**Background**

A public agency keeps cement and animal feed in leased stores. Staff move the 50 kg sacks between pallets, floor and loading platforms by hand, and back injuries are common. The agency is tendering for a mobile, hand-guided pneumatic balancing arm with a sack clamp. Store staff will maintain it for ten years, so wearing parts must be ordinary catalogue items.

**Goals**

- Carry one 50 kg sack, lying flat and up to 450 mm wide, all round the machine.
- Reach 2.8 m from the machine's centre at every working height.
- Pick up and set down anywhere from the floor to 1.1 m.
- Raise and lower at 250 mm/s.
- Let one operator guide the load with less than 50 N.
- Handle 1,000 sacks a shift, 250 shifts a year, for ten years.

**Constraints**

- 150 machines a year, at a middle price.
- No fixing to floor or building. At rated load and full reach, the restoring moment is at least 1.3 times the overturning moment in every direction.
- Mass at most 1,400 kg, for the store floors. Two people move it by hand over level concrete, through doors 2.2 m wide and 2.4 m high.
- Dry shop air at 6 to 8 bar through a 7.2 mm quick coupling. No electricity. Cement and feed dust everywhere.
- If the air fails, the sack stays held and up. Nothing moves when the air returns. If a sack bursts, the clamp rises no more than 200 mm.
- Finger gaps at moving parts to ISO 13854 (25 mm).
- The maker is a general machinery works with sawing, cutting, bending, turning, milling, grinding, welding and painting. Foundries, forges, moulders, heat treaters, platers and pneumatics dealers are within reach.

The designer's answer:

## What the load does to the machine

I estimate 46 kg for clamp and hoist, 20 kg for the outer arm with its cylinder, 9 kg for the upright and 38 kg for the jib. With a sack at 3.4 m the column carries about 430 kg m, or 4.2 kN m. That moment turns with every swing, 2.5 million times. It governs the base, the column and the swing.

## Design decisions

**1. Two links on a free-standing column.** An overhead rail needs the building. A single straight boom can't work close in, and it can't fold for a door. I use a 1,960 mm jib, a vertical elbow, an upright 120 mm beyond it and a 1,320 mm lifting arm. Reach is 3,400 mm with the arm level and 3,131 mm at its lowest, 35° down.

**2. Feet that pull out.** Base and column come to about 1,180 kg. With the feet 370 mm to each side, restoring over overturning moment is 437/373 kg m = 1.2, short of the 1.3 due. Four solid 40 mm legs slide out 170 mm, which gives 637/345 = 1.8. A valve at each leg and four floor feelers keep the air off until the legs are out and the feet carry the base.

**3. Ballast low, more of it at the push rail.** Seven iron slabs of about 95 kg lie in stacks of four and three. Another 218 kg of plate fills the bays and hangs under the column. The stack of four is at the push-rail end, so that is the worst direction: 619/342 = 1.8. With two slabs in the other stack and a 6 mm column wall, the restoring moment would be 506 kg m, and I estimate that a snagged clamp, with the arm pulling at the relief pressure, would leave only about 1.1. The third slab and the thicker column make that 1.1 × 619/506 = 1.3.

**4. Solid side and cross rails.** With the jib along a side rail, the column's moment bends that rail by about 620 N m each way. Solid 70 × 50 bar sees a range of 42 MPa. A 50 × 50 × 4 box would see about 130 MPa, against some 66 MPa allowed at a class 71 weld. The end rails are that box, because they sleeve the legs. A leg pries on its mouth with 6 kN × 365/220 = 10 kN, so a 15 mm yoke ties each mouth to the side rail.

**5. Swing: one bearing and two rollers.** Two bearings inside an 85 mm hub would stand about 60 mm apart and carry 70 kN each. Instead, a 22207 spherical roller bearing sits on a spindle, and two 47 mm rollers run on the column 298 mm lower. The couple falls to 14 kN. The spindle is 50 mm at the cap and sees 14 kN × 53 mm, about 60 MPa. The column is 180 × 10 pipe, with a 39 MPa range. A 6 mm wall would see 61 MPa, above the 66/1.35 = 49 MPa due where a crack drops the arm.

**6. Elbow.** Two 32008 taper roller bearings sit in a 131 mm hub on a 40 mm pin. The 1.5 kN m there puts 10 kN on each lug, 152 mm apart. Swing and elbow each have a spring-loaded drag (14 and 12 N m) against drift, and an index plunger for wheeling.

**7. The arm is driven and the hoist floats.** A 125 mm cylinder under the arm needs 2.2 bar at the bottom and 1,340 N m / 0.364 m = 3.7 kN, or 3.0 bar, at the top. No single pressure would float it, so a hold-to-run knob drives it to height. A 100 mm bore would need 4.7 bar and leave the throttles little to work with. A relief valve caps the line at 3.4 bar.

The balancing is done by an 80 × 320 hoist cylinder above the clamp. Its 4,379 mm² rod side needs 1.1 bar more for 50 kg, so two regulators, at 0.98 and 2.10 bar, cover empty and loaded.

**8. Hanging clamp.** A spherical bearing lets the clamp hang plumb, and a side push leans it instead of bending the rod. A thrust bearing gives 163° of swivel each way.

**9. Two jaws, not suction.** Woven and dusty sacks leak. The jaws are 4 mm S355 sheet, 560 mm long, and open to just over 500 mm between the lips. The sack's weight spreads each jaw with about 28 N m. Its 63 mm cylinder at 3 bar gives 935 N × 74 mm = 69 N m.

**10. Air logic in place of electrics.** Check valves hold arm and jaws if the air fails, and a lock-up valve holds the hoist. A reset valve stays shut until the operator turns the knob. An interlock bars opening with more than about 8 kg hanging. A snubber beside the lift cylinder locks above 130 mm/s; normal lifting at 15°/s moves it at no more than 108 mm/s.

## Making it

- **Frame rails, legs, column pipes, jib, brace, arm:** sawn S355 stock. The jib tube's ends are coped to fit its two hubs.
- **Lugs, cheeks, plates:** laser-cut. Pivot holes are reamed in line and bearing seats bored after welding.
- **Housing, side plates, jaws:** laser-cut and bent. One jaw and one side plate serve both sides.
- **Slabs:** 1,050 a year, sand-cast grey iron with 3° draft, parted at the undercut step.
- **Hidden weights:** flame-cut S235, tapped for lifting eyes or for the bolts that hold them.
- **Spindle, elbow pin, roller track:** turned 42CrMo4. Pivot pins are blackened C45.
- **Bought:** bearings, bronze bushes, cylinders, valves, snubber, castors rated 1,000 kg, feet rated 800 kg.
- **Hoses:** 10 mm supply hose rises inside the column, passes a rotary union, runs inside the jib and is clipped along the arm to a slack loop at the tip. Signals run in 6 mm hose.

## Assembly and service

1. Weld and paint the frames, then finish the bores.
2. Fit castors, legs, valves, under-column weight and ballast seats.
3. Bolt on the column. Lay and tie down all slabs before any arm is hung.
4. Lower the jib onto the spindle and keep it in a sling until the rollers are on and shimmed level.
5. Pin on upright, arm, lift cylinder and snubber.
6. Build the clamp on a bench, hang it, run the hoses, set both floats and test every interlock.

A hatch reaches the hose under the spindle. Circlips free the pivot pins.

## Check against the brief

- **50 kg all round:** met by calculation: the swing has no stop, the arm needs 3.0 of its 3.4 bar, the hoist 2.10 of 2.5 bar, and the jaws 28 of 69 N m; load test to follow.
- **450 mm sack:** missed lying flat; its hold is to be tested. The jaws open to just over 500 mm, but shut they leave only about 350 to 380 mm between the cheeks, so a sack this wide has to bunch up. The jaws must be widened to leave 450 mm; their lips, mass and spreading moment, and the interlock's pressure for the heavier clamp, have to be worked out again.
- **Reach 2.8 m:** met, 3,131 mm at the lowest arm position.
- **Floor to 1.1 m:** the heights are met by calculation; picking up at 1.1 m is to be tested. With the arm at its lowest, the hanger pin is 1,262 mm up and the shut lips hang 984 mm below it, so they meet the floor after 278 of the hoist's 320 mm. That is 42 mm before its lower end, where a valve keeps the jaws shut in case a sack hangs on the cylinder's cap. At the top the lips reach 1,256 mm. Gripping a sack on the bare floor and letting it go there, clear of that valve, are to be tested.
- **250 mm/s:** to be tested.
- **Under 50 N:** the elbow drag costs 12 N m / 1.2 m = 10 N, and the swing drag up to 14 N m / 1.3 m = 11 N with the arm folded; seals, hoses and inertia are to be tested.
- **Stability 1.3:** met, about 1.8 at worst, with legs out. If the clamp snags and the arm pulls at the relief pressure, I estimate that about 1.3 is left.
- **1,400 kg:** met, about 1.29 t.
- **Two people:** about 380 N in all at 3% rolling resistance; to be tested.
- **Doors:** met, about 1.65 m wide (1.8 m with the new elbow lock) and 2.13 m high with the arm folded and lowered.
- **Ten years:** met by calculation for the column and the side rails, at 39 and 42 MPa against 49 MPa, which leaves room for a heavier clamp. The welds of jib, upright and arm and the bearings' lives have to be worked out before release. The machine's life and 1,000 sacks a shift are still to be tested.
- **Air supply, no electricity:** met: a 7.2 mm plug, no electric part, and no cylinder uses more than 3.4 of the 6 bar.
- **Dust:** lip seals guard the elbow and the swing's underside. The swing's cover leaves a 1 mm gap round the spindle, and the rollers run open; their wear in dust is to be tested.
- **Air failure and restart:** provided for; to be tested.
- **Burst sack:** estimated rise up to 145 mm; to be tested.
- **Finger gap:** met under the housing at the open jaw, about 28 mm. **Missed at the elbow:** fully folded, the upright stops on its buffer about 10 mm from the jib. A covered stop at the hub must leave 25 mm, and the wheeling lock moves from 135° to 125°. The stop's place, cushion and strength have to be worked out. The other closing points are still to be checked.
- **Catalogue wearing parts:** met for bearings, bushes, seals and air parts; missed for the two drag pads, which are turned from phenolic laminate, and for the pivot pins and the roller track. Catalogue clevis pins must replace the pivot pins; their stepped lengths, their fit in the bushes and their locking beside the snubber have to be worked out. Will the buyer take the pads, and a column with the track welded in, as spares made to drawing?
- **Price:** not costed; it has to be worked out for 150 machines a year.

The main weakness is the air shut in the lift cylinder, which acts as a spring. I estimate that the arm sinks about 160 mm at mid height as it takes a sack, and 360 mm at the top. The hoist and the knob have to take that up. At the top the hoist's 320 mm can't do it alone, so picking up at 1.1 m stays open until it is tried with the knob.

The wider jaws, the elbow's stop and new lock position, and the clevis pins are not in the model below yet. I hold back its release for all of them.

design.py (build123d, millimetres) builds the pieces and their assembly, and ends with product, the parts list, where each made piece names the folder of its shop programs. Its other words: bodies: what moves as one, the first standing still; joins: how the copies of a body hold; joints: a tree, each at 0 in the pose drawn; stops: copies that meet at the end of a range; loops: pins that close a linkage; cables: drawn only; order: each copy with the way it comes from, and how far; show: about six seconds of the product at work; carries: the load of its use; yearly: how many are made in a year; spec: the ratings, loads, sizes and flows of such a product; drives: what moves each axis; tools: tool points with their payload. Part 1 of 5:

FILE: design.py
"""Mobile pneumatic balancing arm with a sack clamp, for 50 kg sacks."""

import math
from collections import namedtuple

from build123d import *


UP, DOWN = (Align.CENTER, Align.CENTER, Align.MIN), (Align.CENTER, Align.CENTER, Align.MAX)
Tube = namedtuple("Tube", "w h wall")  # hollow section; its corner radius is twice the wall
Thread = namedtuple("Thread", "d pitch")
M4, M5, M6, M8, M10, M16 = (Thread(*t) for t in ((4, 0.7), (5, 0.8), (6, 1), (8, 1.25), (10, 1.5), (16, 2)))
M12_FINE, M16_FINE, M20_FINE, M22_FINE, M30_FINE, M35_FINE, M40_FINE, M45_FINE = Thread(12, 1), *(Thread(d, 1.5) for d in (16, 20, 22, 30, 35, 40, 45))
G1_8, G1_4, G3_8, G1_2 = Thread(9.73, 0.907), Thread(13.16, 1.337), Thread(16.66, 1.337), Thread(20.96, 1.814)  # ISO 228 pipe threads
CLEAR = {M4: 4.5, M5: 5.5, M6: 6.6, M8: 9, M10: 11, M16: 18}  # ISO 273 clearance holes
HOSE, PILOT_HOSE = 10, 6

SWING_ANGLE, FOLD_ANGLE, PITCH, CLAMP_ANGLE = 173, 80, 32, -5
FOLD_LIMIT = 140  # each way from straight
PARK_SWING, PARK_FOLD = 270, 135  # for wheeling, the jib is locked away from the push rail and the arm folded to either side

# Base
RAIL, BEAM_W = Tube(50, 50, 4), 70  # side and cross rails are solid bar as high as the end rails: the column's moment turns in them at every swing
FOOT_X, FOOT_Y, CASTOR_X, CASTOR_Y, CROSS_Y = 370, 560, 342, 415, 230
RAIL_Z = 170
FRAME_TOP, FRAME_UNDER, FRAME_END, FRAME_SIDE = RAIL_Z + RAIL.h / 2, RAIL_Z - RAIL.h / 2, FOOT_Y + RAIL.w / 2, FOOT_X + RAIL.w / 2
SIDE_RAIL_L, CROSS_RAIL_L = 2 * FOOT_Y - RAIL.w, 2 * (FRAME_SIDE - BEAM_W)
SIDE_HOLES_Y, RAIL_THREAD_L = (270, 515), 10
LEG_W, LEG_R, LEG_L, LEG_TRAVEL = 40, 4, 390, 170  # the feet are on legs that pull out of the front and rear rails for work
LEG_PLAY = RAIL.w - 2 * RAIL.wall - LEG_W
LEG_Y, LEG_Z = FOOT_Y - LEG_PLAY / 2, RAIL_Z + LEG_PLAY / 2  # its knob pushes a leg inward, and its foot upward
LEG_GROOVE_W, LEG_GROOVE_DEPTH, FOOT_BOSS_D, FOOT_BOSS_H, MOUTH_D, MOUTH_X = 10, 4, 32, 25, 40, (FOOT_X, FOOT_X + 19)
YOKE_T, YOKE_H, YOKE_TAIL, YOKE_TOE, YOKE_HOOK_W, YOKE_HOOK_L, YOKE_R = 15, 20, 55, 5, 10, 20, 6  # under the slab's end, a yoke ties each mouth to the side rail against the leg's prying
LEG_VALVE, LEG_VALVE_X = (30, 30, 26), FRAME_SIDE - LEG_L + LEG_TRAVEL - 10  # a leg's tail frees this valve only when the leg is right out
FEELER, FEELER_SCREWS, FEELER_L, FEELER_SLOPE, FLOOR_VALVE_X = (40, 30, 14), ((0, -9), (0, 9)), 182, 45, 150  # its rod leaves the floor only when the feet carry the base
CORNER_W, CORNER_L, LEDGE_W, LEDGE_L, BASE_PLATE_T = 130, 188, 95, 320, 16  # a corner plate's ledge carries the ballast
CORNER_X, CORNER_Y = FRAME_SIDE + 2 - CORNER_W, FOOT_Y - RAIL.w / 2 - 5
CASTOR_HOLES = (80, 105)
SEAT_W, SEAT_L, SEAT_T = 400, 2 * CROSS_Y - BEAM_W, 25  # the column's seat bridges the middle bay, which stays open at both sides
BAY_FROM, BAY_TO = CROSS_Y + BEAM_W / 2, FOOT_Y - RAIL.w / 2
BAY_W, BAY_L, BAY_T, BAY_Y, BAY_NOTCH = CROSS_RAIL_L - 16, BAY_TO - BAY_FROM - 10, 60, (BAY_FROM + BAY_TO) / 2, (60, 35)  # loose weights under the slabs
KEEL_L, KEEL_T, KEEL_BOLTS, WEIGHT_THREAD_L = 360, 60, (330, 290), 24  # a weight bolted under the seat
FRAME_CLIP_X, COLUMN_CLIPS_Z = 235, (450, 800)  # for the hoses of the leg valves
PUSH_POST, PUSH_POST_X, PUSH_POST_TOP = Tube(30, 30, 2), 240, 835
PUSH_RAIL_D, PUSH_RAIL_WALL, PUSH_RAIL_L, PUSH_RAIL_Z = 20, 2, 640, 815
SLAB_L, SLAB_W, SLAB_T, SLAB_R, SLAB_Y, SLAB_DRAFT = 790, 370, 50, 25, 400, 3
SLAB_STEP_L, SLAB_STEP_W, SLAB_STEP_H, SLAB_FILLET = 750, 360, 16, 3  # the ends are undercut for a pinch bar
PANEL_L, PANEL_W, PANEL_PITCH, PANEL_DEPTH, PANELS = 132, 316, 148, 3, 5
TIE_X, TIE_HOLE_D, TIE_RECESS_D, TIE_RECESS_DEPTH = 2 * PANEL_PITCH, 20, 46, 16  # a tie bolt's tip stays clear of the castor's plate
NEAR_SLABS, FAR_SLABS = 3, 4
APRON_T, APRON_R, APRON_H, APRON_X0, APRON_X1 = 3, 3, 32, -110, 340
FLAP_W, FLAP_L, FLAP_ANGLE = 215, 125, 60
APRON_SCREWS_X, APRON_SCREW_Z = (-60, 160, 300), RAIL_Z + 10

# Column
COLUMN_D, COLUMN_WALL, COLUMN_TOP = 180, 10, 1712
COLUMN_BORE = COLUMN_D - 2 * COLUMN_WALL
FLANGE_D, FLANGE_T, FLANGE_CIRCLE, FLANGE_BOLTS = 380, 20, 320, 8
COLUMN_FOOT = FRAME_TOP + FLANGE_T
GUSSET_W, GUSSET_H, GUSSET_T, GUSSET_SNIPE = 75, 175, 10, 10
TRACK_Z, TRACK_H, TRACK_BORE = 1467, 80, 142
SPIGOT_D, SPIGOT_L = COLUMN_BORE - 4, 12  # they back the welds and clear any pipe within its standard; a jig lines up the outsides
CAP_T, CAP_BORE, CAP_HUB_D, CAP_H = 28, 50, 100, 48  # bored true to the track after welding
PIPE_L, NECK_L = TRACK_Z - TRACK_H / 2 - COLUMN_FOOT, COLUMN_TOP - CAP_T - TRACK_Z - TRACK_H / 2
AIR_SIDE, SHELF_Z, SHELF_REACH, SHELF_W, SHELF_T, INLET_GLAND_Z = 60, 1200, 135, 70, 4, 980  # air preparation behind the column
HAND_HOLE_D, HAND_HOLE_Z, HATCH_H, HATCH_T, HATCH_ANGLE, HATCH_SCREW_Z = 90, 1600, 130, 2, 80, 55  # it reaches the hose under the spindle

# Elbow bearings: 32008 taper rollers back to back, 50 x 68 x 8 lip seals, a self-locking ring nut
BEARING_BORE, BEARING_OD, BEARING_T, CUP_W = 40, 68, 19, 14.5
SEAL_LAND, SEAL_W = 50, 8
SEAL_LEAD_IN_D, SEAL_LEAD_IN_L = 46.4, 4  # DIN 3760; the elbow's lips face outward, so that grease passes out through the bearings and dust stays out
HUB_D, HUB_SHOULDER_D, HUB_SEAT_DEPTH = 90, 60, 29
LOCK_WASHER_T, LOCK_NUT_T, LOCK_NUT_D = 1.2, 9, 58
JOURNAL_D, CUP_SEAT_D, RELIEF_W = BEARING_BORE - 0.02, BEARING_OD - 0.04, 3  # g6, P7: the cones slide on, and the nut clamps them through a spacer and a shim
CONE_SPACER_D, SLEEVE_BORE = 46, BEARING_BORE + 0.06

# Swing bearing: one 22207 spherical roller bearing on the jib's centre line, so that the rollers alone set the jib's tilt; a 50 x 72 x 8 lip seal
SWING_BORE, SWING_OD, SWING_W, SWING_NUT_D, SWING_NUT_T = 35, 72, 23, 50, 11
SWING_JOURNAL_D, SWING_SEAT_D = SWING_BORE - 0.02, SWING_OD - 0.03  # g6, N7
SWING_SHAFT_SHOULDER_D, SWING_HUB_SHOULDER_D, SWING_HUB_SHOULDER_L, SWING_ROOM_D = 44, 64, 5, 68

# Swing and elbow each have a drag, a pad on 16 disc springs in a locked hollow screw, and an index plunger that locks them for wheeling
DISC_D, DISC_BORE, DISC_T, DISCS, STACK_FREE, STACK_L = 12.5, 6.2, 0.7, 16, 16, 12.8  # DIN 2093 A
DRAG_L, DRAG_HEAD_D, DRAG_HEAD_H, DRAG_FLATS, DRAG_BORE, DRAG_DEPTH, DRAG_GAP = 44, 17, 8, 13, DISC_D + 0.2, 22, 3
DRAG_PAD_D, DRAG_PAD_L, DRAG_PAD_EDGE = DRAG_BORE - 0.1, DRAG_DEPTH + DRAG_GAP - STACK_L, 0.5
LOCK_PIN_D, LOCK_TRAVEL, LOCK_THREAD_L, LOCK_GAP, LOCK_HOLE_D = 12, 12, 33, 1, 12.5
SWING_DRAG, SWING_LOCK = (70, -88), (84, -126)  # radius, and angle from the jib
ELBOW_DRAG_R, ELBOW_LOCK_R, BRAKE_PLATE_R, BRAKE_PLATE_T, BRAKE_BOSS_R = 60, 75, 88, 10, 20

# Jib
JIB, JIB_L, JIB_TOP = Tube(70, 70, 5), 1960, 1800
JIB_Z = JIB_TOP - JIB.h / 2
HUB_TOP, ROOT_HUB_H, ELBOW_HUB_H = JIB_TOP + 3, 85, 131
ROOT_HUB_Z, ELBOW_HUB_Z = HUB_TOP - ROOT_HUB_H, HUB_TOP - ELBOW_HUB_H
COPE_FROM = 34  # from a hub's axis to the sawn end of the jib tube
JIB_HOSE_X = (300, JIB_L - 280)  # the supply hose runs inside the jib
JIB_GROMMET_D, BUFFER_D, BUFFER_H, BUFFER_FROM = 25, 40, 10, 90
BRAKE_LUG_Z = ROOT_HUB_Z + 2  # behind the hub
POST_X, POST_FOOT = 180, 1432
BRACE, BRACE_FROM_Z, BRACE_FLAT, TOE_L = Tube(40, 40, 3), 1462, 40, 260
TOE_Z, BRACE_FLAT_H = JIB_TOP - JIB.h - BRACE.h / 2, JIB_TOP - JIB.h - ELBOW_HUB_Z
BRACE_X0, BRACE_X1, BRACE_TO_Z = POST_X + JIB.w / 2, JIB_L - BRACE_FLAT - TOE_L, TOE_Z - 0.4
BRACE_L = math.hypot(BRACE_X1 - BRACE_X0, BRACE_TO_Z - BRACE_FROM_Z)
BRACE_ANGLE = math.degrees(math.atan2(BRACE_TO_Z - BRACE_FROM_Z, BRACE_X1 - BRACE_X0))
VENT_D, VENT_FROM = 5, 60
ROLLER_D, ROLLER_W, ROLLER_STUD, ROLLER_ANGLE = 47, 24, 41, 40  # NUKR 47 cam followers, so far apart that both bear at any fold of the elbow
ROLLER_X, ROLLER_Y = ((COLUMN_D + ROLLER_D) / 2 * f(math.radians(ROLLER_ANGLE)) for f in (math.cos, math.sin))
PAD_W, PAD_H, PAD_T, PAD_SCREW_Y = 140, 60, 12, 54
BRACKET_W, BRACKET_T, BRACKET_NOSE, BRACKET_GAP = 190, 25, 65, 6
ROLLER_SHIM_T = 2  # chosen from 0 to 4 at assembly, so that the rollers hold the jib level
BRACKET_Z, BRACKET_BACK = TRACK_Z + ROLLER_W / 2 + 1, POST_X - JIB.w / 2 - PAD_T - ROLLER_SHIM_T
SPINDLE_TAIL, SPINDLE_TAIL_D, SPINDLE_BORE, SPINDLE_NECK_D = 50, CAP_BORE + 0.06, 8, 24  # H7/s6 in the cap
SPINDLE_COLLAR_D, SPINDLE_COLLAR_T, SPINDLE_LAND_TO, COLLAR_FILLET, JOURNAL_FILLET = 58, 4, 24, 2, 1
COVER_H, COVER_ROOM_D, COVER_ROOM_H, COVER_HOLE_D, COVER_CIRCLE = 14, 62, 5, SPINDLE_NECK_D + 2, 79
SPINDLE_TOP = HUB_TOP + COVER_H + 1
UNION_D, UNION_H, UNION_GAP = 52, 24, 8  # a spanner enters the gap between cover and union
TORQUE_PIN_X, TORQUE_SLEEVE_D, TORQUE_SLEEVE_L = 19, 10, 12  # the union floats on its stem; a pin in a rubber sleeve takes it round

# Upright
UPRIGHT, UPRIGHT_X, UPRIGHT_FOOT = Tube(50, 50, 4), 120, 1622
PIVOT_Z, HEAD_ROOM = 2062, 54
LUG_T, LUG_D, LUG_GAP, LUG_LEAD_IN, UPPER_LUG_BORE = 15, 80, 3, 0.8, BEARING_BORE + 0.03
UPPER_LUG_Z, LOWER_LUG_Z = HUB_TOP + LUG_GAP, ELBOW_HUB_Z - LUG_GAP - LUG_T
CONE_INSET = HUB_SEAT_DEPTH - BEARING_T  # from a hub's end to the back of its cone
SLEEVE_L = CONE_INSET + LUG_GAP + LUG_T + 2
ELBOW_GRIP = UPPER_LUG_Z + LUG_T - (ELBOW_HUB_Z + CONE_INSET - SLEEVE_L)
CHEEK_T, CHEEK_R, HEAD_CHEEK_L, FOOT_CHEEK_H = 8, 20, 130, 80
ANCHOR_X, ANCHOR_Z = 50, 1652  # rear pin of the lift cylinder, ahead of the upright's axis
MANIFOLD, MANIFOLD_Z, MANIFOLD_SCREW_Z = (50, 60, 46), 1925, 20

# Pivots: 20 mm pins in 20 x 26 x 15 flanged bronze bushes
PIN_D, PIN_FIT, PIN_HEAD_D, PIN_HEAD_T, PIN_END, PIN_PLAY = 20, 0.04, 28, 4, 4, 1.2
BUSH_OD, BUSH_L, BUSH_FLANGE_D, BUSH_FLANGE_T, END_PLAY = 26, 15, 32, 3, 1.6
Clip = namedtuple("Clip", "groove t slot lug b")  # DIN 471 on shafts, DIN 472 in bores
CLIP_20, CLIP_12, CLIP_72 = Clip(19, 1.2, 1.3, 4, 2.6), Clip(11.5, 1, 1.1, 3.3, 1.8), Clip(75, 2.5, 2.65, 7.8, 6.4)

# Outer arm
ARM, ARM_L, ARM_TAIL, ARM_NOSE = Tube(40, 50, 4), 1320, 28, 60
BOSS_HOLE_D = 36
BOSS_D = BOSS_HOLE_D - 0.2
WIDE_EYE, NARROW_EYE = (w - 2 * BUSH_FLANGE_T - END_PLAY for w in (UPRIGHT.w, ARM.w))
ARM_LUG_DROP, ARM_LUG_W, ARM_LUG_TOP, ROD_LUG_X = 52, 80, 8, 765
LUG_EAR, LUG_EAR_ANGLE, HANGER_LIMIT, LEAN_LIMIT = 32, 84, 46.7, 8.5  # the lugs' ears stop the hanger's swing, and their rims its lean
HOSE_CLIPS_X, HOSE_PITCH = (260, 700, 1120), 20

# Cylinders: a round one lifts the arm, a tie-rod one hoists; rod threads, ports and screw square to ISO 15552
Ram = namedtuple("Ram", "bore stroke wall cap cap_l body square tie rod nose nose_l shoulder thread thread_l port")
LIFT = Ram(125, 320, 4, 136, 38, 430, 0, 0, 32, 56, 18, 26, Thread(27, 2), 42, G1_2)
HOIST = Ram(80, 320, 3.5, 94, 36, 448, 72, 10, 25, 42, 20, 46, M20_FINE, 40, G3_8)
LIFT_EYE, ROD_EYE_AT, ROD_EYE_L, EYE_R, ROD_NUT_T, LIFT_PORT_ANGLE = 30, 90, 50, 22, 13, 35
LIFT_CLOSED = LIFT_EYE + LIFT.body + ROD_EYE_AT
GUIDE_ROD_D, GUIDE_ROD_X = 10, 26  # two rods through the hoist's piston keep it from turning

# A hydraulic snubber beside the lift cylinder, on the same two pins, catches the arm if a sack is lost
SNUBBER_D, SNUBBER_BORE, SNUBBER_ROD_D, SNUBBER_STROKE, SNUBBER_TUBE_END, SNUBBER_PISTON = 28, 24, 10, 330, 470, 20
SNUBBER_EYE_R, SNUBBER_Y, SNUBBER_SPACER_L = 17, 86, 43

# Swivel, measured down from the hanger pin: a sleeve nut on the hoist's rod turns in a 51105 thrust bearing and a 25 x 28 x 15 bush
SWIVEL_D, SWIVEL_HEAD_D, SWIVEL_FLAT_Z, SWIVEL_MOUTH_Z = 54, 48, -24, -62
BALL_D, BALL_W, BALL_RING_D, BALL_RING_W = 29, 16, 35, 12  # GE 20 spherical plain bearing: the clamp leans to a side push
EYE_W, EYE_SEAT_D, EYE_LIP_D, BALL_SPACER_D, BALL_SPACER_BORE, BALL_SPACER_L = 14, BALL_RING_D - 0.03, 32, 24, PIN_D + 0.1, 11.5
GLAND_THREAD_L, GLAND_CONE_H, GLAND_TIP_D = 14, 5.5, 44
THRUST_BORE, THRUST_OD, THRUST_H, SWIVEL_BUSH_OD, SWIVEL_BUSH_L = 25, 42, 11, 28, 15
SWIVEL_NUT_D, SWIVEL_NUT_FLATS, SWIVEL_NUT_T, GLAND_LOCK_L = 35, 30, 9, 5
CROSS_PIN_D, CROSS_PIN_L, CROSS_PIN_REACH = 5, 35, 21  # the nut's pin stands out of it and meets a screw in the eye
STOP_SCREW_L, STOP_SCREW_TIP, SWIVEL_LIMIT = 10, 18, 163
THRUST_Z = SWIVEL_MOUTH_Z + GLAND_THREAD_L
ROD_END_Z = THRUST_Z + THRUST_H + SWIVEL_NUT_T
SWIVEL_ROOM_D, SWIVEL_ROOM_Z, CROSS_PIN_Z, GLAND_LOCK_Z = THRUST_OD + 1, ROD_END_Z + 0.5, ROD_END_Z - SWIVEL_NUT_T / 2, SWIVEL_MOUTH_Z + GLAND_THREAD_L / 2
HOIST_TOP = ROD_END_Z - HOIST.thread_l - HOIST.shoulder

# Clamp, measured from the hanger pin
SPACER_W, SPACER_T, SPACER_HOLE_D = 110, 15, 50
DECK_Z = HOIST_TOP - HOIST.body - SPACER_T
SHEET_T, SHEET_R = 4, 4
HOUSING_W, HOUSING_D, SKIRT_H = 400, 336, 114  # the skirt ends where the open jaw leaves a finger's gap of 25 under it, to ISO 13854
SLOT_W, SLOT_H, WINDOW, WINDOW_X, WINDOW_Z = 68, 36, (32, 22), -132, -620
DECK_SCREW_X, DECK_SCREWS_Y = 180, (-140, -110, 110, 140)  # in pairs at the corners, close to the side plates' bends
DECK_GROMMETS, DECK_GROMMET_D, DECK_GLAND = ((-78, -98), (38, 96)), 40, (98, -92)
SIDE_H, SIDE_TOP_W, SIDE_SHELF_W, SIDE_RETURN_W, SIDE_GAP = 216, 48, 62, 26, 1.5
WeldNut = namedtuple("WeldNut", "thread hole flats t")  # DIN 929
SHEET_NUT, KNOB_NUT = WeldNut(M6, 8, 11, 5), WeldNut(M8, 10.5, 14, 6.5)
BLOCK_X, BLOCK_H, BLOCK_BOLTS, BLOCK_FOOT_T = 160, 33.3, 95, 14  # UCP204 pillow blocks
SHELF_TOP = DECK_Z - SIDE_H
SHAFT_Y, SHAFT_Z, SHAFT_D, SHAFT_JOURNAL_D, SHAFT_BODY_L, SHAFT_L = 90, SHELF_TOP + BLOCK_H, 22, 19.98, 294, 364
JAW_R, JAW_SLOPE, JAW_BENDS, JAW_OVERHANG, JAW_OPEN = 6, 30, (70, 40), 12, 45
JAW_NECK_W, JAW_NECK_L, JAW_SHOULDER_W, JAW_W, JAW_CHEEK_L, JAW_LIP_L = 272, 120, 416, 560, 107, 96
JAW_HOLE_D, CHEEK_HOLE_PITCH, LIP_HOLE_PITCH = 48, 108, 104
LEVER_X, LEVER_T, LEVER_L, LEVER_ANGLE, LEVER_EYE_R, LEVER_FOOT_L = -118, 10, 98, 41, 15, 104
RIB_T, RIB_H, RIB_TOE, RIB_NECK_L, RIB_CHEEK_L, RIB_R = 8, 18, 2, 85, 105, 60  # inside the jaw, a rib carries the lever's moment round the bend
JAW_KNEE = JAW_NECK_L + JAW_R * math.tan(math.radians(JAW_BENDS[0] / 2))  # where the inner faces of neck and cheek meet
LEVER_PIN = (-LEVER_L * math.sin(math.radians(LEVER_ANGLE)), LEVER_L * math.cos(math.radians(LEVER_ANGLE)))
JAW_PIN_D, JAW_BUSH_OD, FORK_W, FORK_GAP = 12, 14, 24, 12
JAW_ANCHOR, ANCHOR_RIB_ROOT, ANCHOR_RIB_END, ANCHOR_RIB_GAP, ANCHOR_SNIPE, ANCHOR_HOSE_HOLE = (138, -672), 38, 20, 1, 8, 12
GRIP_BORE, GRIP_STROKE, GRIP_W, GRIP_L, GRIP_ROD, GRIP_EYE, GRIP_FORK_AT, GRIP_PORT_FROM = 63, 75, 77, 124, 16, 32, 62, 12
HANDLE_D, HANDLE_WALL, HANDLE_R, HANDLE_Y, HANDLE_TOP, HANDLE_LEG_Z, HANDLE_LEG_END = 27, 2.5, 52, -252, -462, -680, -60
CROSS_BAR_D, CROSS_BAR_WALL, CROSS_BAR_COPE, CROSS_BAR_COPE_D = 25, 2, 5, 32
TAB_L, TAB_H, TAB_T, TAB_Y, TAB_SCREW_PITCH, TAB_SCREW_Z = 90, 60, 5, -105, 56, -650
HANDLE_X, CROSS_BAR_Z = HOUSING_W / 2 + TAB_T + HANDLE_D / 2, HANDLE_LEG_Z + HANDLE_R
CROSS_BAR_COPE_X = HANDLE_X + (CROSS_BAR_COPE_D - HANDLE_D) / 2 - 0.05
PANEL_PLATE_W, PANEL_TOP, PANEL_FOOT, PANEL_RETURN, PANEL_T = 220, -476, -626, 58, 3
CONTROL_X, CONTROL_Z, PANEL_HOLE_D = 80, -512, 22.5  # 22 mm panel holes
REGULATORS_X, REGULATOR_Y, PANEL_GROMMET_AT, PANEL_GROMMET_D = (-40, -4, 32), -140, (88, -144), 16  # jaws, empty float, loaded float
VALVE, PILOT_VALVE, DISTRIBUTOR, REGULATOR = (40, 40, 44), (60, 32, 20), (130, 24, 22), (34, 34, 40)
RESET_AT, VALVE_SCREWS = (72, -558), ((24, -11), (24, 11))
INTERLOCK_AT, DISTRIBUTOR_AT, DISTRIBUTOR_SCREWS = (46, -672), (-5, -620), ((-58, 0), (58, 0))  # on the back skirt
BOOSTER, BOOSTER_ON_DECK, BOOSTER_SCREWS = (50, 60, 46), (-25, 95), ((-18, 20), (18, 20))  # behind the hoist
PILOT_BLOCK, PILOT_BLOCK_ON_DECK, PILOT_BLOCK_SCREWS, SELECTOR_ON_DECK = (100, 20, 16), (2, -86), ((-24, 0), (12, 0)), (-126, -10)  # behind the control plate
SACK_VALVE_X, END_VALVE, END_VALVE_Z, END_SCREW_L = 150, (44, 41, 30), HOIST_TOP - 69, 5  # on the left shelf, and on a tie rod behind the hoist
Y_PIECE_AT = (102, -92, -368)
JAW_CHECK_VALVE, JAW_CHECK_AT, JAW_CHECK_SCREWS = (36, 32, 24), (-72, 48), ((0, -9), (0, 9))  # under the deck


def triangle_angle(a, b, opposite):
    return math.degrees(math.acos((a * a + b * b - opposite * opposite) / (2 * a * b)))


# The lift cylinder, the upright and the arm form a triangle; the cylinder's ends set the arm's range.
ANCHOR_ARM, ROD_ARM = math.hypot(ANCHOR_X, PIVOT_Z - ANCHOR_Z), math.hypot(ROD_LUG_X, ARM_LUG_DROP)
ANCHOR_SLOPE = math.degrees(math.atan2(PIVOT_Z - ANCHOR_Z, ANCHOR_X))
LIFT_ANGLE = ANCHOR_SLOPE - math.degrees(math.atan2(ARM_LUG_DROP, ROD_LUG_X)) - PITCH
LIFT_SPAN = math.sqrt(ANCHOR_ARM ** 2 + ROD_ARM ** 2 - 2 * ANCHOR_ARM * ROD_ARM * math.cos(math.radians(LIFT_ANGLE)))
LIFT_OUT = LIFT_SPAN - LIFT_CLOSED
LIFT_LOW, LIFT_HIGH = (math.trunc(triangle_angle(ANCHOR_ARM, ROD_ARM, LIFT_CLOSED + out) - LIFT_ANGLE) for out in (0, LIFT.stroke))
LIFT_TILT = 180 - ANCHOR_SLOPE - triangle_angle(ANCHOR_ARM, LIFT_SPAN, ROD_ARM)
GRIP_RUN, GRIP_FALL = JAW_ANCHOR[0] + SHAFT_Y - LEVER_PIN[0], JAW_ANCHOR[1] - SHAFT_Z - LEVER_PIN[1]
GRIP_SPAN = math.hypot(GRIP_RUN, GRIP_FALL)
GRIP_OUT = GRIP_SPAN - GRIP_EYE - GRIP_L - GRIP_FORK_AT  # how far the jaw cylinder's rod is out with the jaw shut


# ---------------------------------------------------------------- sketches and features that pieces share

def hollow_section(tube, plane):
    with BuildSketch(plane) as section:
        RectangleRounded(tube.w, tube.h, 2 * tube.wall)
        RectangleRounded(tube.w - 2 * tube.wall, tube.h - 2 * tube.wall, tube.wall, mode=Mode.SUBTRACT)
    return section.sketch


def pipe_section(d, wall, plane=Plane.XY):
    with BuildSketch(plane) as section:
        Circle(d / 2)
        Circle(d / 2 - wall, mode=Mode.SUBTRACT)
    return section.sketch


def steps(z, *stages, edge=0.5, bore=False):
    """Outline (radius, z) of a stepped shaft or bore from z upward through stages (diameter, z at its end), with its corners chamfered."""
    points, out = [], -1 if bore else 1
    for k, (d, end) in enumerate(stages):
        proud = [not 0 <= n < len(stages) or out * (d - stages[n][0]) > 4 * edge for n in (k - 1, k + 1)]
        points += [(d / 2 - out * edge, z), (d / 2, z + edge)] if proud[0] else [(d / 2, z)]
        points += [(d / 2, end - edge), (d / 2 - out * edge, end)] if proud[1] else [(d / 2, end)]
        z = end
    return points


def half_section(outside, inside=None):
    with BuildSketch(Plane.XZ) as section:
        Polygon(*outside, *(inside or [(0, outside[0][1]), (0, outside[-1][1])])[::-1], align=None)
    return section.sketch


def tap_drill(thread):
    return round(thread.d - thread.pitch + 0.01, 1)


def blind_thread(thread, depth):
    """The room of a blind tapped hole below z = 0: thread, three more pitches of drilled hole, and the drill's point."""
    core, floor = tap_drill(thread) / 2, -depth - 3 * thread.pitch
    with BuildPart() as room:
        revolve(half_section([(0, floor - 0.6 * core), (core, floor), (core, -depth), (thread.d / 2, -depth), (thread.d / 2, 1)], [(0, 1)]), Axis.Z)
    return room.part


def facing(at, normal, across=None):
    """A place whose z points along normal."""
    return Location(Plane(at, across, normal) if across else Plane(at, z_dir=normal))


def fold(plane, length, angle, radius, t, x0, x1):
    """The bend that starts at y = length on a sheet lying on plane and turns it toward +z, and the plane of the next flange."""
    axis = Axis(plane.from_local_coords((0, length, t + radius)), plane.x_dir)
    with BuildPart() as bend:
        with BuildSketch(Plane(plane.from_local_coords(((x0 + x1) / 2, length, t / 2)), plane.x_dir, -plane.y_dir)):
            Rectangle(x1 - x0, t)
        revolve(axis=axis, revolution_arc=angle)
    end = Vertex(plane.from_local_coords((0, length, 0))).rotate(axis, angle).center()
    return bend.part, Plane(end, plane.x_dir, plane.z_dir.rotate(Axis((0, 0, 0), plane.x_dir), angle))


def flange_outline(plane, x0, x1, length, corner=4):
    """A plain flange from its bend at y = 0, with its two free corners rounded."""
    with BuildSketch(plane) as outline:
        with Locations((x0, 0)):
            Rectangle(x1 - x0, length, align=(Align.MIN, Align.MIN))
        fillet(outline.vertices().group_by(Axis.Y)[-1], corner)
    return outline.sketch


def eye_outline(radius, centre, *corners, plane=Plane.XY):
    """A lug: straight edges through corners (anticlockwise), and tangents from the first and last of them to a round eye."""
    def touch(corner, side):
        reach = Vector(corner) - Vector(centre)
        return Vector(centre) + reach.normalized().rotate(Axis.Z, side * math.degrees(math.acos(radius / reach.length))) * radius

    start, end = touch(corners[-1], 1), touch(corners[0], -1)
    with BuildSketch(plane) as outline:
        with BuildLine():
            Polyline(end, *corners, start)
            TangentArc(start, end, tangent=start - Vector(corners[-1]))
        make_face()
    return outline.sketch


# ---------------------------------------------------------------- base

def make_side_rail():
    """Its outer face looks toward -y."""
    with BuildPart() as rail:
        Box(SIDE_RAIL_L, BEAM_W, RAIL.h)
        with Locations(*[facing((x, -BEAM_W / 2, 0), (0, -1, 0)) for x in SIDE_HOLES_Y]):
            add(blind_thread(M8, RAIL_THREAD_L), mode=Mode.SUBTRACT)
    return rail.part


CROSS_RAIL_HOLES_X = [FRAME_CLIP_X, *[side * FLOOR_VALVE_X + y for side in (-1, 1) for _, y in FEELER_SCREWS]]


def make_cross_rail():
    with BuildPart() as rail:
        Box(CROSS_RAIL_L, BEAM_W, RAIL.h)
        with Locations(*[facing((x, 0, -RAIL.h / 2), (0, 0, -1)) for x in CROSS_RAIL_HOLES_X]):
            add(blind_thread(M4, RAIL_THREAD_L), mode=Mode.SUBTRACT)
    return rail.part


def make_rear_rail():
    """The sleeve of two legs; its outer face looks toward -y."""
    with BuildPart() as rail:
        extrude(hollow_section(RAIL, Plane.YZ), FRAME_SIDE, both=True)
        with Locations(*[(side * x, 0) for side in (-1, 1) for x in MOUTH_X]):  # the feet's bosses run into these mouths
            Cylinder(MOUTH_D / 2, RAIL.h, align=DOWN, mode=Mode.SUBTRACT)
        with Locations(*[facing((x, -RAIL.w / 2, LEG_Z - RAIL_Z), (0, -1, 0)) for x in (-FOOT_X, FOOT_X)]):
            Hole(KNOB_NUT.hole / 2, RAIL.wall + 1)
        with Locations(*[facing((x, RAIL.w / 2, 0), (0, 1, 0)) for x in (-LEG_VALVE_X, LEG_VALVE_X)]):
            Hole(M12_FINE.d / 2, RAIL.wall + 1)
    return rail.part


def make_front_rail():
    with BuildPart() as rail:
        add(make_rear_rail())
        with Locations(*[facing((x, -RAIL.w / 2, APRON_SCREW_Z - RAIL_Z), (0, -1, 0)) for x in APRON_SCREWS_X]):
            Hole(M4.d / 2, RAIL.wall + 1)
    return rail.part


def make_mouth_yoke():
    """Seen along the rail's axis, x outward: it hooks over the rail, and its tail lies on the side rail."""
    side, top = RAIL.w / 2, RAIL.h / 2
    tail, hook, back, tip = -side - YOKE_TAIL, side + YOKE_HOOK_W, top + YOKE_H, top - YOKE_HOOK_L
    with BuildPart() as yoke:
        with BuildSketch() as outline:
            Polygon((tail, top), (side, top), (side, tip), (hook, tip), (hook, top + YOKE_TOE), (side - YOKE_HOOK_W, back), (-hook, back), (tail, top + YOKE_TOE), align=None)
            fillet(outline.vertices().filter_by(lambda v: v.X > tail + 1 and v.Y > tip + 1), YOKE_R)
        extrude(amount=YOKE_T)
    return yoke.part


LEG_NOSE, LEG_GROOVE_L = FRAME_SIDE - FOOT_X, LEG_TRAVEL + M8.d


def make_leg():
    """Its foot stands under the origin and it pulls out toward +x. The knob's stud clamps it in the groove, whose ends are its stops."""
    with BuildPart() as leg:
        with BuildSketch(Plane.YZ.offset(LEG_NOSE)):
            RectangleRounded(LEG_W, LEG_W, LEG_R)
        extrude(amount=-LEG_L)
        Hole(CLEAR[M16] / 2)
        with BuildSketch(Plane.XZ.offset(LEG_W / 2)):
            with Locations((-LEG_TRAVEL / 2, 0)):
                SlotOverall(LEG_GROOVE_L, LEG_GROOVE_W)
        extrude(amount=-LEG_GROOVE_DEPTH, mode=Mode.SUBTRACT)
    return leg.part


def make_foot_boss():
    with BuildPart() as boss:
        Cylinder(FOOT_BOSS_D / 2, FOOT_BOSS_H, align=UP)
        Hole(M16.d / 2)
    return boss.part


def make_corner_plate():
    """Its origin is the corner that is nearest to the middle of the end rail."""
    with BuildPart() as plate:
        with BuildSketch() as outline:
            Rectangle(CORNER_W, CORNER_L, align=(Align.MIN, Align.MAX))
            Rectangle(LEDGE_W, LEDGE_L, align=(Align.MIN, Align.MAX))
            fillet(outline.vertices(), 10)
        extrude(amount=BASE_PLATE_T)
        with Locations((TIE_X - CORNER_X, SLAB_Y - CORNER_Y)):
            Hole(M16.d / 2)
        with Locations((CASTOR_X - CORNER_X, CASTOR_Y - CORNER_Y)), GridLocations(*CASTOR_HOLES, 2, 2):
            Hole(M10.d / 2)
    return plate.part


def make_column_seat():
    with BuildPart() as seat:
        with BuildSketch():
            RectangleRounded(SEAT_W, SEAT_L, 10)
        extrude(amount=SEAT_T)
        with PolarLocations(FLANGE_CIRCLE / 2, FLANGE_BOLTS, 180 / FLANGE_BOLTS):
            Hole(M16.d / 2)
        with GridLocations(*KEEL_BOLTS, 2, 2):
            Hole(CLEAR[M16] / 2)
    return seat.part


def make_keel_weight():
    with BuildPart() as weight:
        with BuildSketch():
            RectangleRounded(SEAT_W, KEEL_L, 15)
        extrude(amount=KEEL_T)
        with Locations((0, 0, KEEL_T)), GridLocations(*KEEL_BOLTS, 2, 2):
            add(blind_thread(M16, WEIGHT_THREAD_L), mode=Mode.SUBTRACT)
    return weight.part


def make_ballast_seat():
    """Lies loose on two corner plates, under a stack of slabs; notched for the leg valves."""
    with BuildPart() as seat:
        with BuildSketch() as outline:
            Rectangle(BAY_W, BAY_L)
            with Locations((0, BAY_L / 2)), GridLocations(2 * LEG_VALVE_X, 0, 2, 1):
                Rectangle(*BAY_NOTCH, align=(Align.CENTER, Align.MAX), mode=Mode.SUBTRACT)
            fillet(outline.vertices(), 10)
        extrude(amount=BAY_T)
        with Locations((0, SLAB_Y - BAY_Y)), GridLocations(2 * TIE_X, 0, 2, 1):
            Hole(TIE_HOLE_D / 2)
        with Locations((0, 0, BAY_T)):  # for a lifting eye
            add(blind_thread(M16, WEIGHT_THREAD_L), mode=Mode.SUBTRACT)
    return seat.part


def make_push_post():
    with BuildPart() as post:
        extrude(hollow_section(PUSH_POST, Plane.XY), PUSH_POST_TOP - FRAME_UNDER)
        with Locations(facing((0, 0, PUSH_RAIL_Z - FRAME_UNDER), (1, 0, 0))):
            Hole(PUSH_RAIL_D / 2 + 0.1)
    return post.part


def make_push_rail():
    with BuildPart() as rail:
        extrude(pipe_section(PUSH_RAIL_D, PUSH_RAIL_WALL, Plane.YZ), PUSH_RAIL_L / 2, both=True)
    return rail.part


def slab_casting():
    """A ballast slab as it leaves the sand; the mould parts at the step."""
    parting, top = Plane.XY.offset(SLAB_STEP_H), Plane.XY.offset(SLAB_T)
    with BuildPart() as slab:
        with BuildSketch(parting):
            RectangleRounded(SLAB_L, SLAB_W, SLAB_R)
        extrude(amount=SLAB_T - SLAB_STEP_H, taper=SLAB_DRAFT)
        fillet(slab.edges().group_by(Axis.Z)[-1], 5)
        with BuildSketch(parting):
            RectangleRounded(SLAB_STEP_L, SLAB_STEP_W, SLAB_R)
        extrude(amount=-SLAB_STEP_H, taper=SLAB_DRAFT)
        fillet(slab.faces().filter_by(Plane.XY).sort_by(Axis.Z)[1].inner_wires()[0].edges(), SLAB_FILLET)
        with BuildSketch(top):
            with GridLocations(PANEL_PITCH, 0, PANELS, 1):
                RectangleRounded(PANEL_L, PANEL_W, 14)
        extrude(amount=-PANEL_DEPTH, taper=45, mode=Mode.SUBTRACT)
        with Locations((-TIE_X, 0, SLAB_T), (TIE_X, 0, SLAB_T)):
            Cone(TIE_RECESS_D / 2 - 2, TIE_RECESS_D / 2, TIE_RECESS_DEPTH, align=DOWN, mode=Mode.SUBTRACT)
        fillet(slab.edges().filter_by_position(Axis.Z, SLAB_T - TIE_RECESS_DEPTH - 0.1, SLAB_T - TIE_RECESS_DEPTH + 0.1), SLAB_FILLET)
    return slab.part


def make_ballast_slab():
    with BuildPart() as slab:
        add(slab_casting())
        with Locations((-TIE_X, 0), (TIE_X, 0)):
            Hole(TIE_HOLE_D / 2)
        Hole(M16.d / 2)  # for a lifting eye
    return slab.part


def make_apron():
    """Kick sheet over the front right foot; y runs down the rail's face from its top, and x to the left."""
    with BuildPart() as apron:
        extrude(flange_outline(Plane((0, APRON_H, 0), (-1, 0, 0), (0, 0, 1)), APRON_X0, APRON_X1, APRON_H), APRON_T)
        with Locations(*[(-x, FRAME_TOP - APRON_SCREW_Z) for x in APRON_SCREWS_X]):
            Hole(CLEAR[M4] / 2)
        bend, flap = fold(Plane.XY, APRON_H, FLAP_ANGLE, APRON_R, APRON_T, -APRON_X1, FLAP_W - APRON_X1)
        add(bend)
        extrude(flange_outline(flap, -APRON_X1, FLAP_W - APRON_X1, FLAP_L, 10), APRON_T)
    return apron.part


# ---------------------------------------------------------------- column

def make_column_flange():
    with BuildPart() as flange:
        extrude(pipe_section(FLANGE_D, (FLANGE_D - COLUMN_BORE) / 2 + 4), FLANGE_T)
        with PolarLocations(FLANGE_CIRCLE / 2, FLANGE_BOLTS, 180 / FLANGE_BOLTS):
            Hole(CLEAR[M16] / 2)
    return flange.part


def make_column_pipe():
    with BuildPart() as pipe:
        extrude(pipe_section(COLUMN_D, COLUMN_WALL), PIPE_L)
        with Locations(facing((COLUMN_D / 2, 0, INLET_GLAND_Z - COLUMN_FOOT), (1, 0, 0))):
            Hole(M16_FINE.d / 2, 2 * COLUMN_WALL)
        with Locations(*[facing((COLUMN_D / 2, 0, z - COLUMN_FOOT), (1, 0, 0)) for z in COLUMN_CLIPS_Z]):
            Hole(M4.d / 2, 2 * COLUMN_WALL)
    return pipe.part


HAND_HOLE_UP = HAND_HOLE_Z - TRACK_Z - TRACK_H / 2


def make_column_neck():
    with BuildPart() as pipe:
        extrude(pipe_section(COLUMN_D, COLUMN_WALL), NECK_L)
        with Locations(facing((COLUMN_D / 2, 0, HAND_HOLE_UP), (1, 0, 0), (0, 0, 1))):
            Hole(HAND_HOLE_D / 2, COLUMN_D / 4)
            with GridLocations(2 * HATCH_SCREW_Z, 0, 2, 1):
                Hole(M5.d / 2, 2 * COLUMN_WALL)
    return pipe.part


def make_column_hatch():
    with BuildPart() as hatch:
        with BuildSketch(Plane.XZ.rotated((0, 0, -HATCH_ANGLE / 2))):
            with Locations(((COLUMN_D + HATCH_T) / 2, 0)):
                Rectangle(HATCH_T, HATCH_H)
        revolve(axis=Axis.Z, revolution_arc=HATCH_ANGLE)
        with Locations(*[facing((COLUMN_D / 2, 0, z), (1, 0, 0)) for z in (-HATCH_SCREW_Z, HATCH_SCREW_Z)]):
            Hole(CLEAR[M5] / 2)
    return hatch.part


def make_gusset():
    with BuildPart() as gusset:
        with BuildSketch():
            Polygon((GUSSET_SNIPE, 0), (GUSSET_W, 0), (GUSSET_W, 8), (4, GUSSET_H), (0, GUSSET_H), (0, GUSSET_SNIPE), align=None)
        extrude(amount=GUSSET_T)
    return gusset.part


TRACK_OUTSIDE = steps(-TRACK_H / 2 - SPIGOT_L, (SPIGOT_D, -TRACK_H / 2), (COLUMN_D, TRACK_H / 2), (SPIGOT_D, TRACK_H / 2 + SPIGOT_L), edge=1)
TRACK_INSIDE = [(TRACK_BORE / 2, -TRACK_H / 2 - SPIGOT_L), (TRACK_BORE / 2, TRACK_H / 2 + SPIGOT_L)]


def make_roller_track():
    with BuildPart() as track:
        revolve(half_section(TRACK_OUTSIDE, TRACK_INSIDE), Axis.Z)
    return track.part


CAP_OUTSIDE = steps(-CAP_H, (CAP_HUB_D, -CAP_T - SPIGOT_L), (SPIGOT_D, -CAP_T), (COLUMN_D, 0), edge=1)
CAP_INSIDE = steps(-CAP_H, (CAP_BORE, 0), edge=1, bore=True)


def make_column_cap():
    """The notch toward +x takes the swing's lock pin; it is open at the rim, so that dust falls out."""
    with BuildPart() as cap:
        revolve(half_section(CAP_OUTSIDE, CAP_INSIDE), Axis.Z)
        with BuildSketch():
            SlotCenterPoint((COLUMN_D / 2, 0), (SWING_LOCK[0], 0), LOCK_HOLE_D)
        extrude(amount=-LOCK_TRAVEL, mode=Mode.SUBTRACT)
    return cap.part


SPINDLE_H, SPINDLE_SHOULDER, PORT_DEPTH = SPINDLE_TOP - COLUMN_TOP, JIB_Z - SWING_W / 2 - COLUMN_TOP, 10
SPINDLE_THREAD_FROM = SPINDLE_SHOULDER + SWING_W + 1
SPINDLE_THREAD_TO, SPINDLE_RELIEF_D = SPINDLE_THREAD_FROM + SWING_NUT_T + 2, M35_FINE.d - 2.3
SPINDLE_OUTSIDE = [*steps(-SPINDLE_TAIL, (SPINDLE_TAIL_D, 0), (SPINDLE_COLLAR_D, SPINDLE_COLLAR_T), edge=1),
                   (SEAL_LAND / 2, SPINDLE_COLLAR_T), (SEAL_LAND / 2, SPINDLE_LAND_TO), (SWING_SHAFT_SHOULDER_D / 2, SPINDLE_SHOULDER),  # the cone leads the seal on
                   (SWING_JOURNAL_D / 2, SPINDLE_SHOULDER), (SWING_JOURNAL_D / 2, SPINDLE_THREAD_FROM - 1), (M35_FINE.d / 2, SPINDLE_THREAD_FROM - 1),
                   *steps(SPINDLE_THREAD_FROM, (M35_FINE.d, SPINDLE_THREAD_TO), (SPINDLE_NECK_D, SPINDLE_H), edge=1)[2:]]
SPINDLE_FILLETS = {(SEAL_LAND / 2, SPINDLE_COLLAR_T): COLLAR_FILLET, (SWING_JOURNAL_D / 2, SPINDLE_SHOULDER): JOURNAL_FILLET}


def make_spindle():
    """Hollow: the supply air rises through it to the rotary union."""
    with BuildPart() as spindle:
        revolve(half_section(SPINDLE_OUTSIDE), Axis.Z)
        for (_, z), radius in SPINDLE_FILLETS.items():
            fillet(spindle.edges().filter_by(GeomType.CIRCLE).filter_by_position(Axis.Z, z - 0.1, z + 0.1).sort_by(SortBy.RADIUS)[0], radius)
        extrude(pipe_section(SEAL_LAND, (SEAL_LAND - SPINDLE_RELIEF_D) / 2, Plane.XY.offset(SPINDLE_THREAD_FROM)), -RELIEF_W, mode=Mode.SUBTRACT)
        Hole(SPINDLE_BORE / 2)
        with Locations((0, 0, SPINDLE_H), facing((0, 0, -SPINDLE_TAIL), (0, 0, -1))):
            add(blind_thread(G1_4, PORT_DEPTH), mode=Mode.SUBTRACT)
    return spindle.part


def make_air_shelf():
    with BuildPart() as shelf:
        with BuildSketch() as outline:
            Rectangle(SHELF_REACH + SHELF_W / 2, SHELF_W, align=(Align.MIN, Align.CENTER))
            fillet(outline.vertices().group_by(Axis.X)[-1], 15)
            Circle(COLUMN_D / 2 + 0.1, mode=Mode.SUBTRACT)
        extrude(amount=SHELF_T)
        with Locations((SHELF_REACH, 0)):
            Hole(M30_FINE.d / 2 + 0.5)
    return shelf.part


# ---------------------------------------------------------------- jib

SWING_SEAT_DEPTH = JIB_Z + SWING_W / 2 - ROOT_HUB_Z
ROOT_HUB_INSIDE = steps(0, (SWING_SEAT_D, SWING_SEAT_DEPTH), (SWING_HUB_SHOULDER_D, SWING_SEAT_DEPTH + SWING_HUB_SHOULDER_L), (SWING_ROOM_D, ROOT_HUB_H), edge=1, bore=True)
ELBOW_HUB_INSIDE = steps(0, (CUP_SEAT_D, HUB_SEAT_DEPTH), (HUB_SHOULDER_D, ELBOW_HUB_H - HUB_SEAT_DEPTH), (CUP_SEAT_D, ELBOW_HUB_H), edge=1, bore=True)
ROOT_NIPPLE, ELBOW_NIPPLE = (Rot(0, 0, angle) * facing((HUB_D / 2, 0, z), (1, 0, 0)) for angle, z in ((-160, 24), (-90, ELBOW_HUB_H / 2)))
CONE_SPACER_L = ELBOW_HUB_H - 2 * HUB_SEAT_DEPTH - LOCK_WASHER_T  # with its shim, which is chosen at assembly to set the bearings, it fills the gap between the cones


def hub_outside(height):
    return steps(0, (HUB_D, height), edge=1)


def hub_body(height, inside, nipple):
    with BuildPart() as hub:
        revolve(half_section(hub_outside(height), inside), Axis.Z)
        with Locations(nipple):
            Hole(M6.d / 2, HUB_D / 4)
    return hub.part


def make_root_hub():
    with BuildPart() as hub:
        add(hub_body(ROOT_HUB_H, ROOT_HUB_INSIDE, ROOT_NIPPLE))
        with Locations((0, 0, SWING_SEAT_DEPTH - SWING_W)):
            Cylinder(CLIP_72.groove / 2, CLIP_72.slot, align=DOWN, mode=Mode.SUBTRACT)
        with Locations((0, 0, ROOT_HUB_H)), PolarLocations(COVER_CIRCLE / 2, 3, 180):
            add(blind_thread(M4, 8), mode=Mode.SUBTRACT)
    return hub.part


def make_elbow_hub():
    with BuildPart() as hub:
        add(hub_body(ELBOW_HUB_H, ELBOW_HUB_INSIDE, ELBOW_NIPPLE))
        with Locations((-BRACE_FLAT, 0, 0)):
            Box(HUB_D, HUB_D, BRACE_FLAT_H, align=(Align.MAX, Align.CENTER, Align.MIN), mode=Mode.SUBTRACT)  # the brace's toe butts on this flat
    return hub.part


def spacer_outline(d, bore, length):
    return steps(0, (d, length), edge=0.3), steps(0, (bore, length), edge=0.3, bore=True)


def spacer_tube(d, bore, length):
    with BuildPart() as spacer:
        revolve(half_section(*spacer_outline(d, bore, length)), Axis.Z)
    return spacer.part


def make_elbow_cone_spacer():
    return spacer_tube(CONE_SPACER_D, SLEEVE_BORE, CONE_SPACER_L)

def polar(radius, angle):
    return Vector(radius, 0).rotate(Axis.Z, angle)


def make_brake_lug():
    """Welded behind the root hub; carries the swing's drag and lock over the column cap."""
    spread = 16
    with BuildPart() as lug:
        with BuildSketch() as outline:
            Polygon((0, 0), polar(SWING_LOCK[0] + 2 * BRAKE_BOSS_R, SWING_LOCK[1] - spread), polar(SWING_DRAG[0] + 2 * BRAKE_BOSS_R, SWING_DRAG[1] + spread), align=None)
            fillet(outline.vertices().sort_by_distance((0, 0, 0))[1:], BRAKE_BOSS_R)
            Circle(HUB_D / 2 + 0.1, mode=Mode.SUBTRACT)
        extrude(amount=LUG_T)
        with Locations(polar(*SWING_DRAG), polar(*SWING_LOCK)):
            Hole(M20_FINE.d / 2)
    return lug.part


def make_brake_plate():
    """Welded from below round the elbow hub, flush with the jib's top; the elbow's drag runs on it and its lock drops into the holes."""
    with BuildPart() as plate:
        with BuildSketch() as outline:
            Circle(BRAKE_PLATE_R)
            Circle(HUB_D / 2 + 0.1, mode=Mode.SUBTRACT)
            Rectangle(2 * BRAKE_PLATE_R, JIB.w + 0.2, align=(Align.MAX, Align.CENTER), mode=Mode.SUBTRACT)
            fillet(outline.vertices().filter_by(lambda corner: corner.X < 0), 8)  # the inner ones clear the jib's welds
        extrude(amount=BRAKE_PLATE_T)
        with Locations(*[polar(ELBOW_LOCK_R, 180 + fold) for fold in (-PARK_FOLD, PARK_FOLD)]):
            Hole(LOCK_HOLE_D / 2)
    return plate.part


DRAG_THREAD_L, DRAG_PILOT_D, DRAG_PILOT_DEPTH = DRAG_L - DRAG_HEAD_H, 10, DRAG_DEPTH + 2
DRAG_OUTSIDE = [(M20_FINE.d / 2 - 1, 0), (M20_FINE.d / 2, 1), (M20_FINE.d / 2, DRAG_THREAD_L - 1.5), (DRAG_HEAD_D / 2, DRAG_THREAD_L), (DRAG_HEAD_D / 2, DRAG_L - 1), (DRAG_HEAD_D / 2 - 1, DRAG_L)]
DRAG_INSIDE = [(DRAG_BORE / 2 + 0.5, 0), (DRAG_BORE / 2, 0.5), (DRAG_BORE / 2, DRAG_DEPTH), (DRAG_PILOT_D / 2, DRAG_DEPTH), (DRAG_PILOT_D / 2, DRAG_PILOT_DEPTH), (0, DRAG_PILOT_DEPTH + 0.3 * DRAG_PILOT_D), (0, DRAG_L)]


def make_drag_screw():
    with BuildPart() as screw:
        revolve(half_section(DRAG_OUTSIDE, DRAG_INSIDE), Axis.Z)
        with Locations((0, 0, DRAG_L)), GridLocations(DRAG_FLATS + DRAG_HEAD_D, 0, 2, 1):
            Box(DRAG_HEAD_D, DRAG_HEAD_D, DRAG_HEAD_H - 1, align=DOWN, mode=Mode.SUBTRACT)
    return screw.part


def make_drag_pad():
    """The springs bear on its square-edged top."""
    with BuildPart() as pad:
        Cylinder(DRAG_PAD_D / 2, DRAG_PAD_L, align=UP)
        chamfer(pad.edges().sort_by(Axis.Z)[0], DRAG_PAD_EDGE)
    return pad.part


def make_jib_tube():
    with BuildPart() as tube:
        extrude(hollow_section(JIB, Plane.YZ.offset(COPE_FROM)), JIB_L - 2 * COPE_FROM)
        with Locations((0, 0), (JIB_L, 0)):
            Cylinder(HUB_D / 2, 2 * JIB.h, mode=Mode.SUBTRACT)
        with Locations(*[facing((x, -JIB.w / 2, 0), (0, -1, 0)) for x in JIB_HOSE_X]):
            Hole(JIB_GROMMET_D / 2, JIB.wall + 1)
        with Locations(facing((JIB_L - BUFFER_FROM, 0, 0), (0, 1, 0))):
            Hole(M8.d / 2)
    return tube.part


POST_L = JIB_TOP - JIB.h - POST_FOOT


def make_jib_post():
    with BuildPart() as post:
        extrude(hollow_section(JIB, Plane.XY), POST_L)
    return post.part


def make_brace():
    with BuildPart() as brace:
        extrude(hollow_section(BRACE, Plane.YZ.offset(-BRACE.h)), BRACE_L + 2 * BRACE.h)
        plumb = Vector(1, 0, 0).rotate(Axis.Y, BRACE_ANGLE)
        split(bisect_by=Plane((0, 0, 0), z_dir=plumb))
        split(bisect_by=Plane((BRACE_L, 0, 0), z_dir=-plumb))
        with Locations(facing((VENT_FROM, 0, -BRACE.h / 2), (0, 0, -1))):
            Hole(VENT_D / 2, BRACE.wall + 1)
    return brace.part


def make_brace_toe():
    with BuildPart() as toe:
        extrude(hollow_section(BRACE, Plane.YZ), TOE_L)
    return toe.part


def make_roller_pad():
    with BuildPart() as pad:
        with BuildSketch():
            RectangleRounded(PAD_W, PAD_H, 8)
        extrude(amount=PAD_T)
        with GridLocations(2 * PAD_SCREW_Y, 0, 2, 1):
            Hole(CLEAR[M10] / 2)
    return pad.part


def make_roller_shim():
    """Slotted, so that it drops in with the bolts only loosened."""
    with BuildPart() as shim:
        with BuildSketch():
            RectangleRounded(PAD_W, BRACKET_T + 10, 3)
            with Locations((0, -BRACKET_T / 2)), GridLocations(2 * PAD_SCREW_Y, 0, 2, 1):
                SlotCenterToCenter(BRACKET_T, CLEAR[M10], rotation=90, mode=Mode.SUBTRACT)
        extrude(amount=ROLLER_SHIM_T)
    return shim.part


BRACKET_THREAD_L = 14


def make_roller_bracket():
    with BuildPart() as bracket:
        with BuildSketch() as outline:
            with Locations((BRACKET_NOSE, 0)):
                Rectangle(BRACKET_BACK - BRACKET_NOSE, BRACKET_W, align=(Align.MIN, Align.CENTER))
            fillet(outline.vertices(), 10)
            Circle(COLUMN_D / 2 + BRACKET_GAP, mode=Mode.SUBTRACT)
        extrude(amount=BRACKET_T)
        with Locations((ROLLER_X, -ROLLER_Y), (ROLLER_X, ROLLER_Y)):
            Hole(M20_FINE.d / 2)
        with Locations(*[facing((BRACKET_BACK, y, BRACKET_T / 2), (1, 0, 0)) for y in (-PAD_SCREW_Y, PAD_SCREW_Y)]):
            add(blind_thread(M10, BRACKET_THREAD_L), mode=Mode.SUBTRACT)
    return bracket.part


COVER_OUTSIDE = steps(0, (HUB_D - 1, COVER_H), edge=1)
COVER_INSIDE = steps(0, (COVER_ROOM_D, COVER_ROOM_H), (COVER_HOLE_D, COVER_H), bore=True)


def make_hub_cover():
    with BuildPart() as cover:
        revolve(half_section(COVER_OUTSIDE, COVER_INSIDE), Axis.Z)
        with PolarLocations(COVER_CIRCLE / 2, 3, 180):
            Hole(CLEAR[M4] / 2)
        with Locations((TORQUE_PIN_X, 0)):
            Hole(CROSS_PIN_D / 2)
    return cover.part


# ---------------------------------------------------------------- upright and outer arm

UPRIGHT_L = PIVOT_Z - HEAD_ROOM - UPRIGHT_FOOT


def make_upright():
    with BuildPart() as upright:
        extrude(hollow_section(UPRIGHT, Plane.XY), UPRIGHT_L)
        with Locations(*[facing((-UPRIGHT.w / 2, 0, MANIFOLD_Z - UPRIGHT_FOOT + z), (-1, 0, 0)) for z in (-MANIFOLD_SCREW_Z, MANIFOLD_SCREW_Z)]):
            Hole(M4.d / 2, UPRIGHT.wall + 1)
    return upright.part


def elbow_lug(bore):
    butt = UPRIGHT_X - UPRIGHT.w / 2
    with BuildPart() as lug:
        extrude(eye_outline(LUG_D / 2, (0, 0), (butt, -UPRIGHT.w / 2 + 2), (butt, UPRIGHT.w / 2 - 2)), LUG_T)
        Hole(bore / 2)
        chamfer(lug.faces().sort_by(Axis.Z)[-1].inner_wires()[0].edges(), LUG_LEAD_IN)
    return lug.part


def make_upper_lug():
    with BuildPart() as lug:
        with BuildSketch():  # the tail that carries the lock
            SlotCenterPoint((-ELBOW_LOCK_R / 2, 0), (-ELBOW_LOCK_R, 0), 2 * BRAKE_BOSS_R)
            Circle(LUG_D / 2 - 1, mode=Mode.SUBTRACT)
        extrude(amount=LUG_T)
        add(elbow_lug(UPPER_LUG_BORE))
        with Locations((ELBOW_DRAG_R, 0), (-ELBOW_LOCK_R, 0)):
            Hole(M20_FINE.d / 2)
    return lug.part


def make_lower_lug():
    return elbow_lug(SEAL_LAND)


def pivot_cheek(*corners):
    with BuildPart() as cheek:
        extrude(eye_outline(CHEEK_R, (0, 0), *corners), CHEEK_T)
        Hole(PIN_D / 2)
    return cheek.part


def make_head_cheek():
    return pivot_cheek((-CHEEK_R + 4, -HEAD_CHEEK_L), (CHEEK_R - 4, -HEAD_CHEEK_L))


def make_foot_cheek():
    back = -ANCHOR_X - 10
    return pivot_cheek((back + 25, FOOT_CHEEK_H - 22), (back, FOOT_CHEEK_H - 22), (back, -22))


def make_arm_lug():
    top = ARM_LUG_DROP + ARM_LUG_TOP
    ear = Vector(0, -1).rotate(Axis.Z, LUG_EAR_ANGLE) * LUG_EAR
    with BuildPart() as lug:
        with BuildSketch():
            Polygon((0, 0), (ear.X, ear.Y), (ARM_LUG_W / 2, top), (-ARM_LUG_W / 2, top), (-ear.X, ear.Y), align=None)
            Circle(CHEEK_R)
        extrude(amount=CHEEK_T)
        Hole(PIN_D / 2)
    return lug.part


ELBOW_PIN_L, CENTRE_DEPTH, RELIEF_D = ELBOW_GRIP + LOCK_WASHER_T + LOCK_NUT_T + 1.8, 4, M40_FINE.d - 2.3
ELBOW_HEAD_D, ELBOW_HEAD_T, ELBOW_HEAD_FLATS = SEAL_LAND + 2, 8, 46  # a spanner holds the pin while its nut is tightened
ELBOW_PIN_OUTSIDE = steps(-ELBOW_PIN_L, (M40_FINE.d, 1 - ELBOW_GRIP), (JOURNAL_D, 0), (ELBOW_HEAD_D, ELBOW_HEAD_T), edge=1)
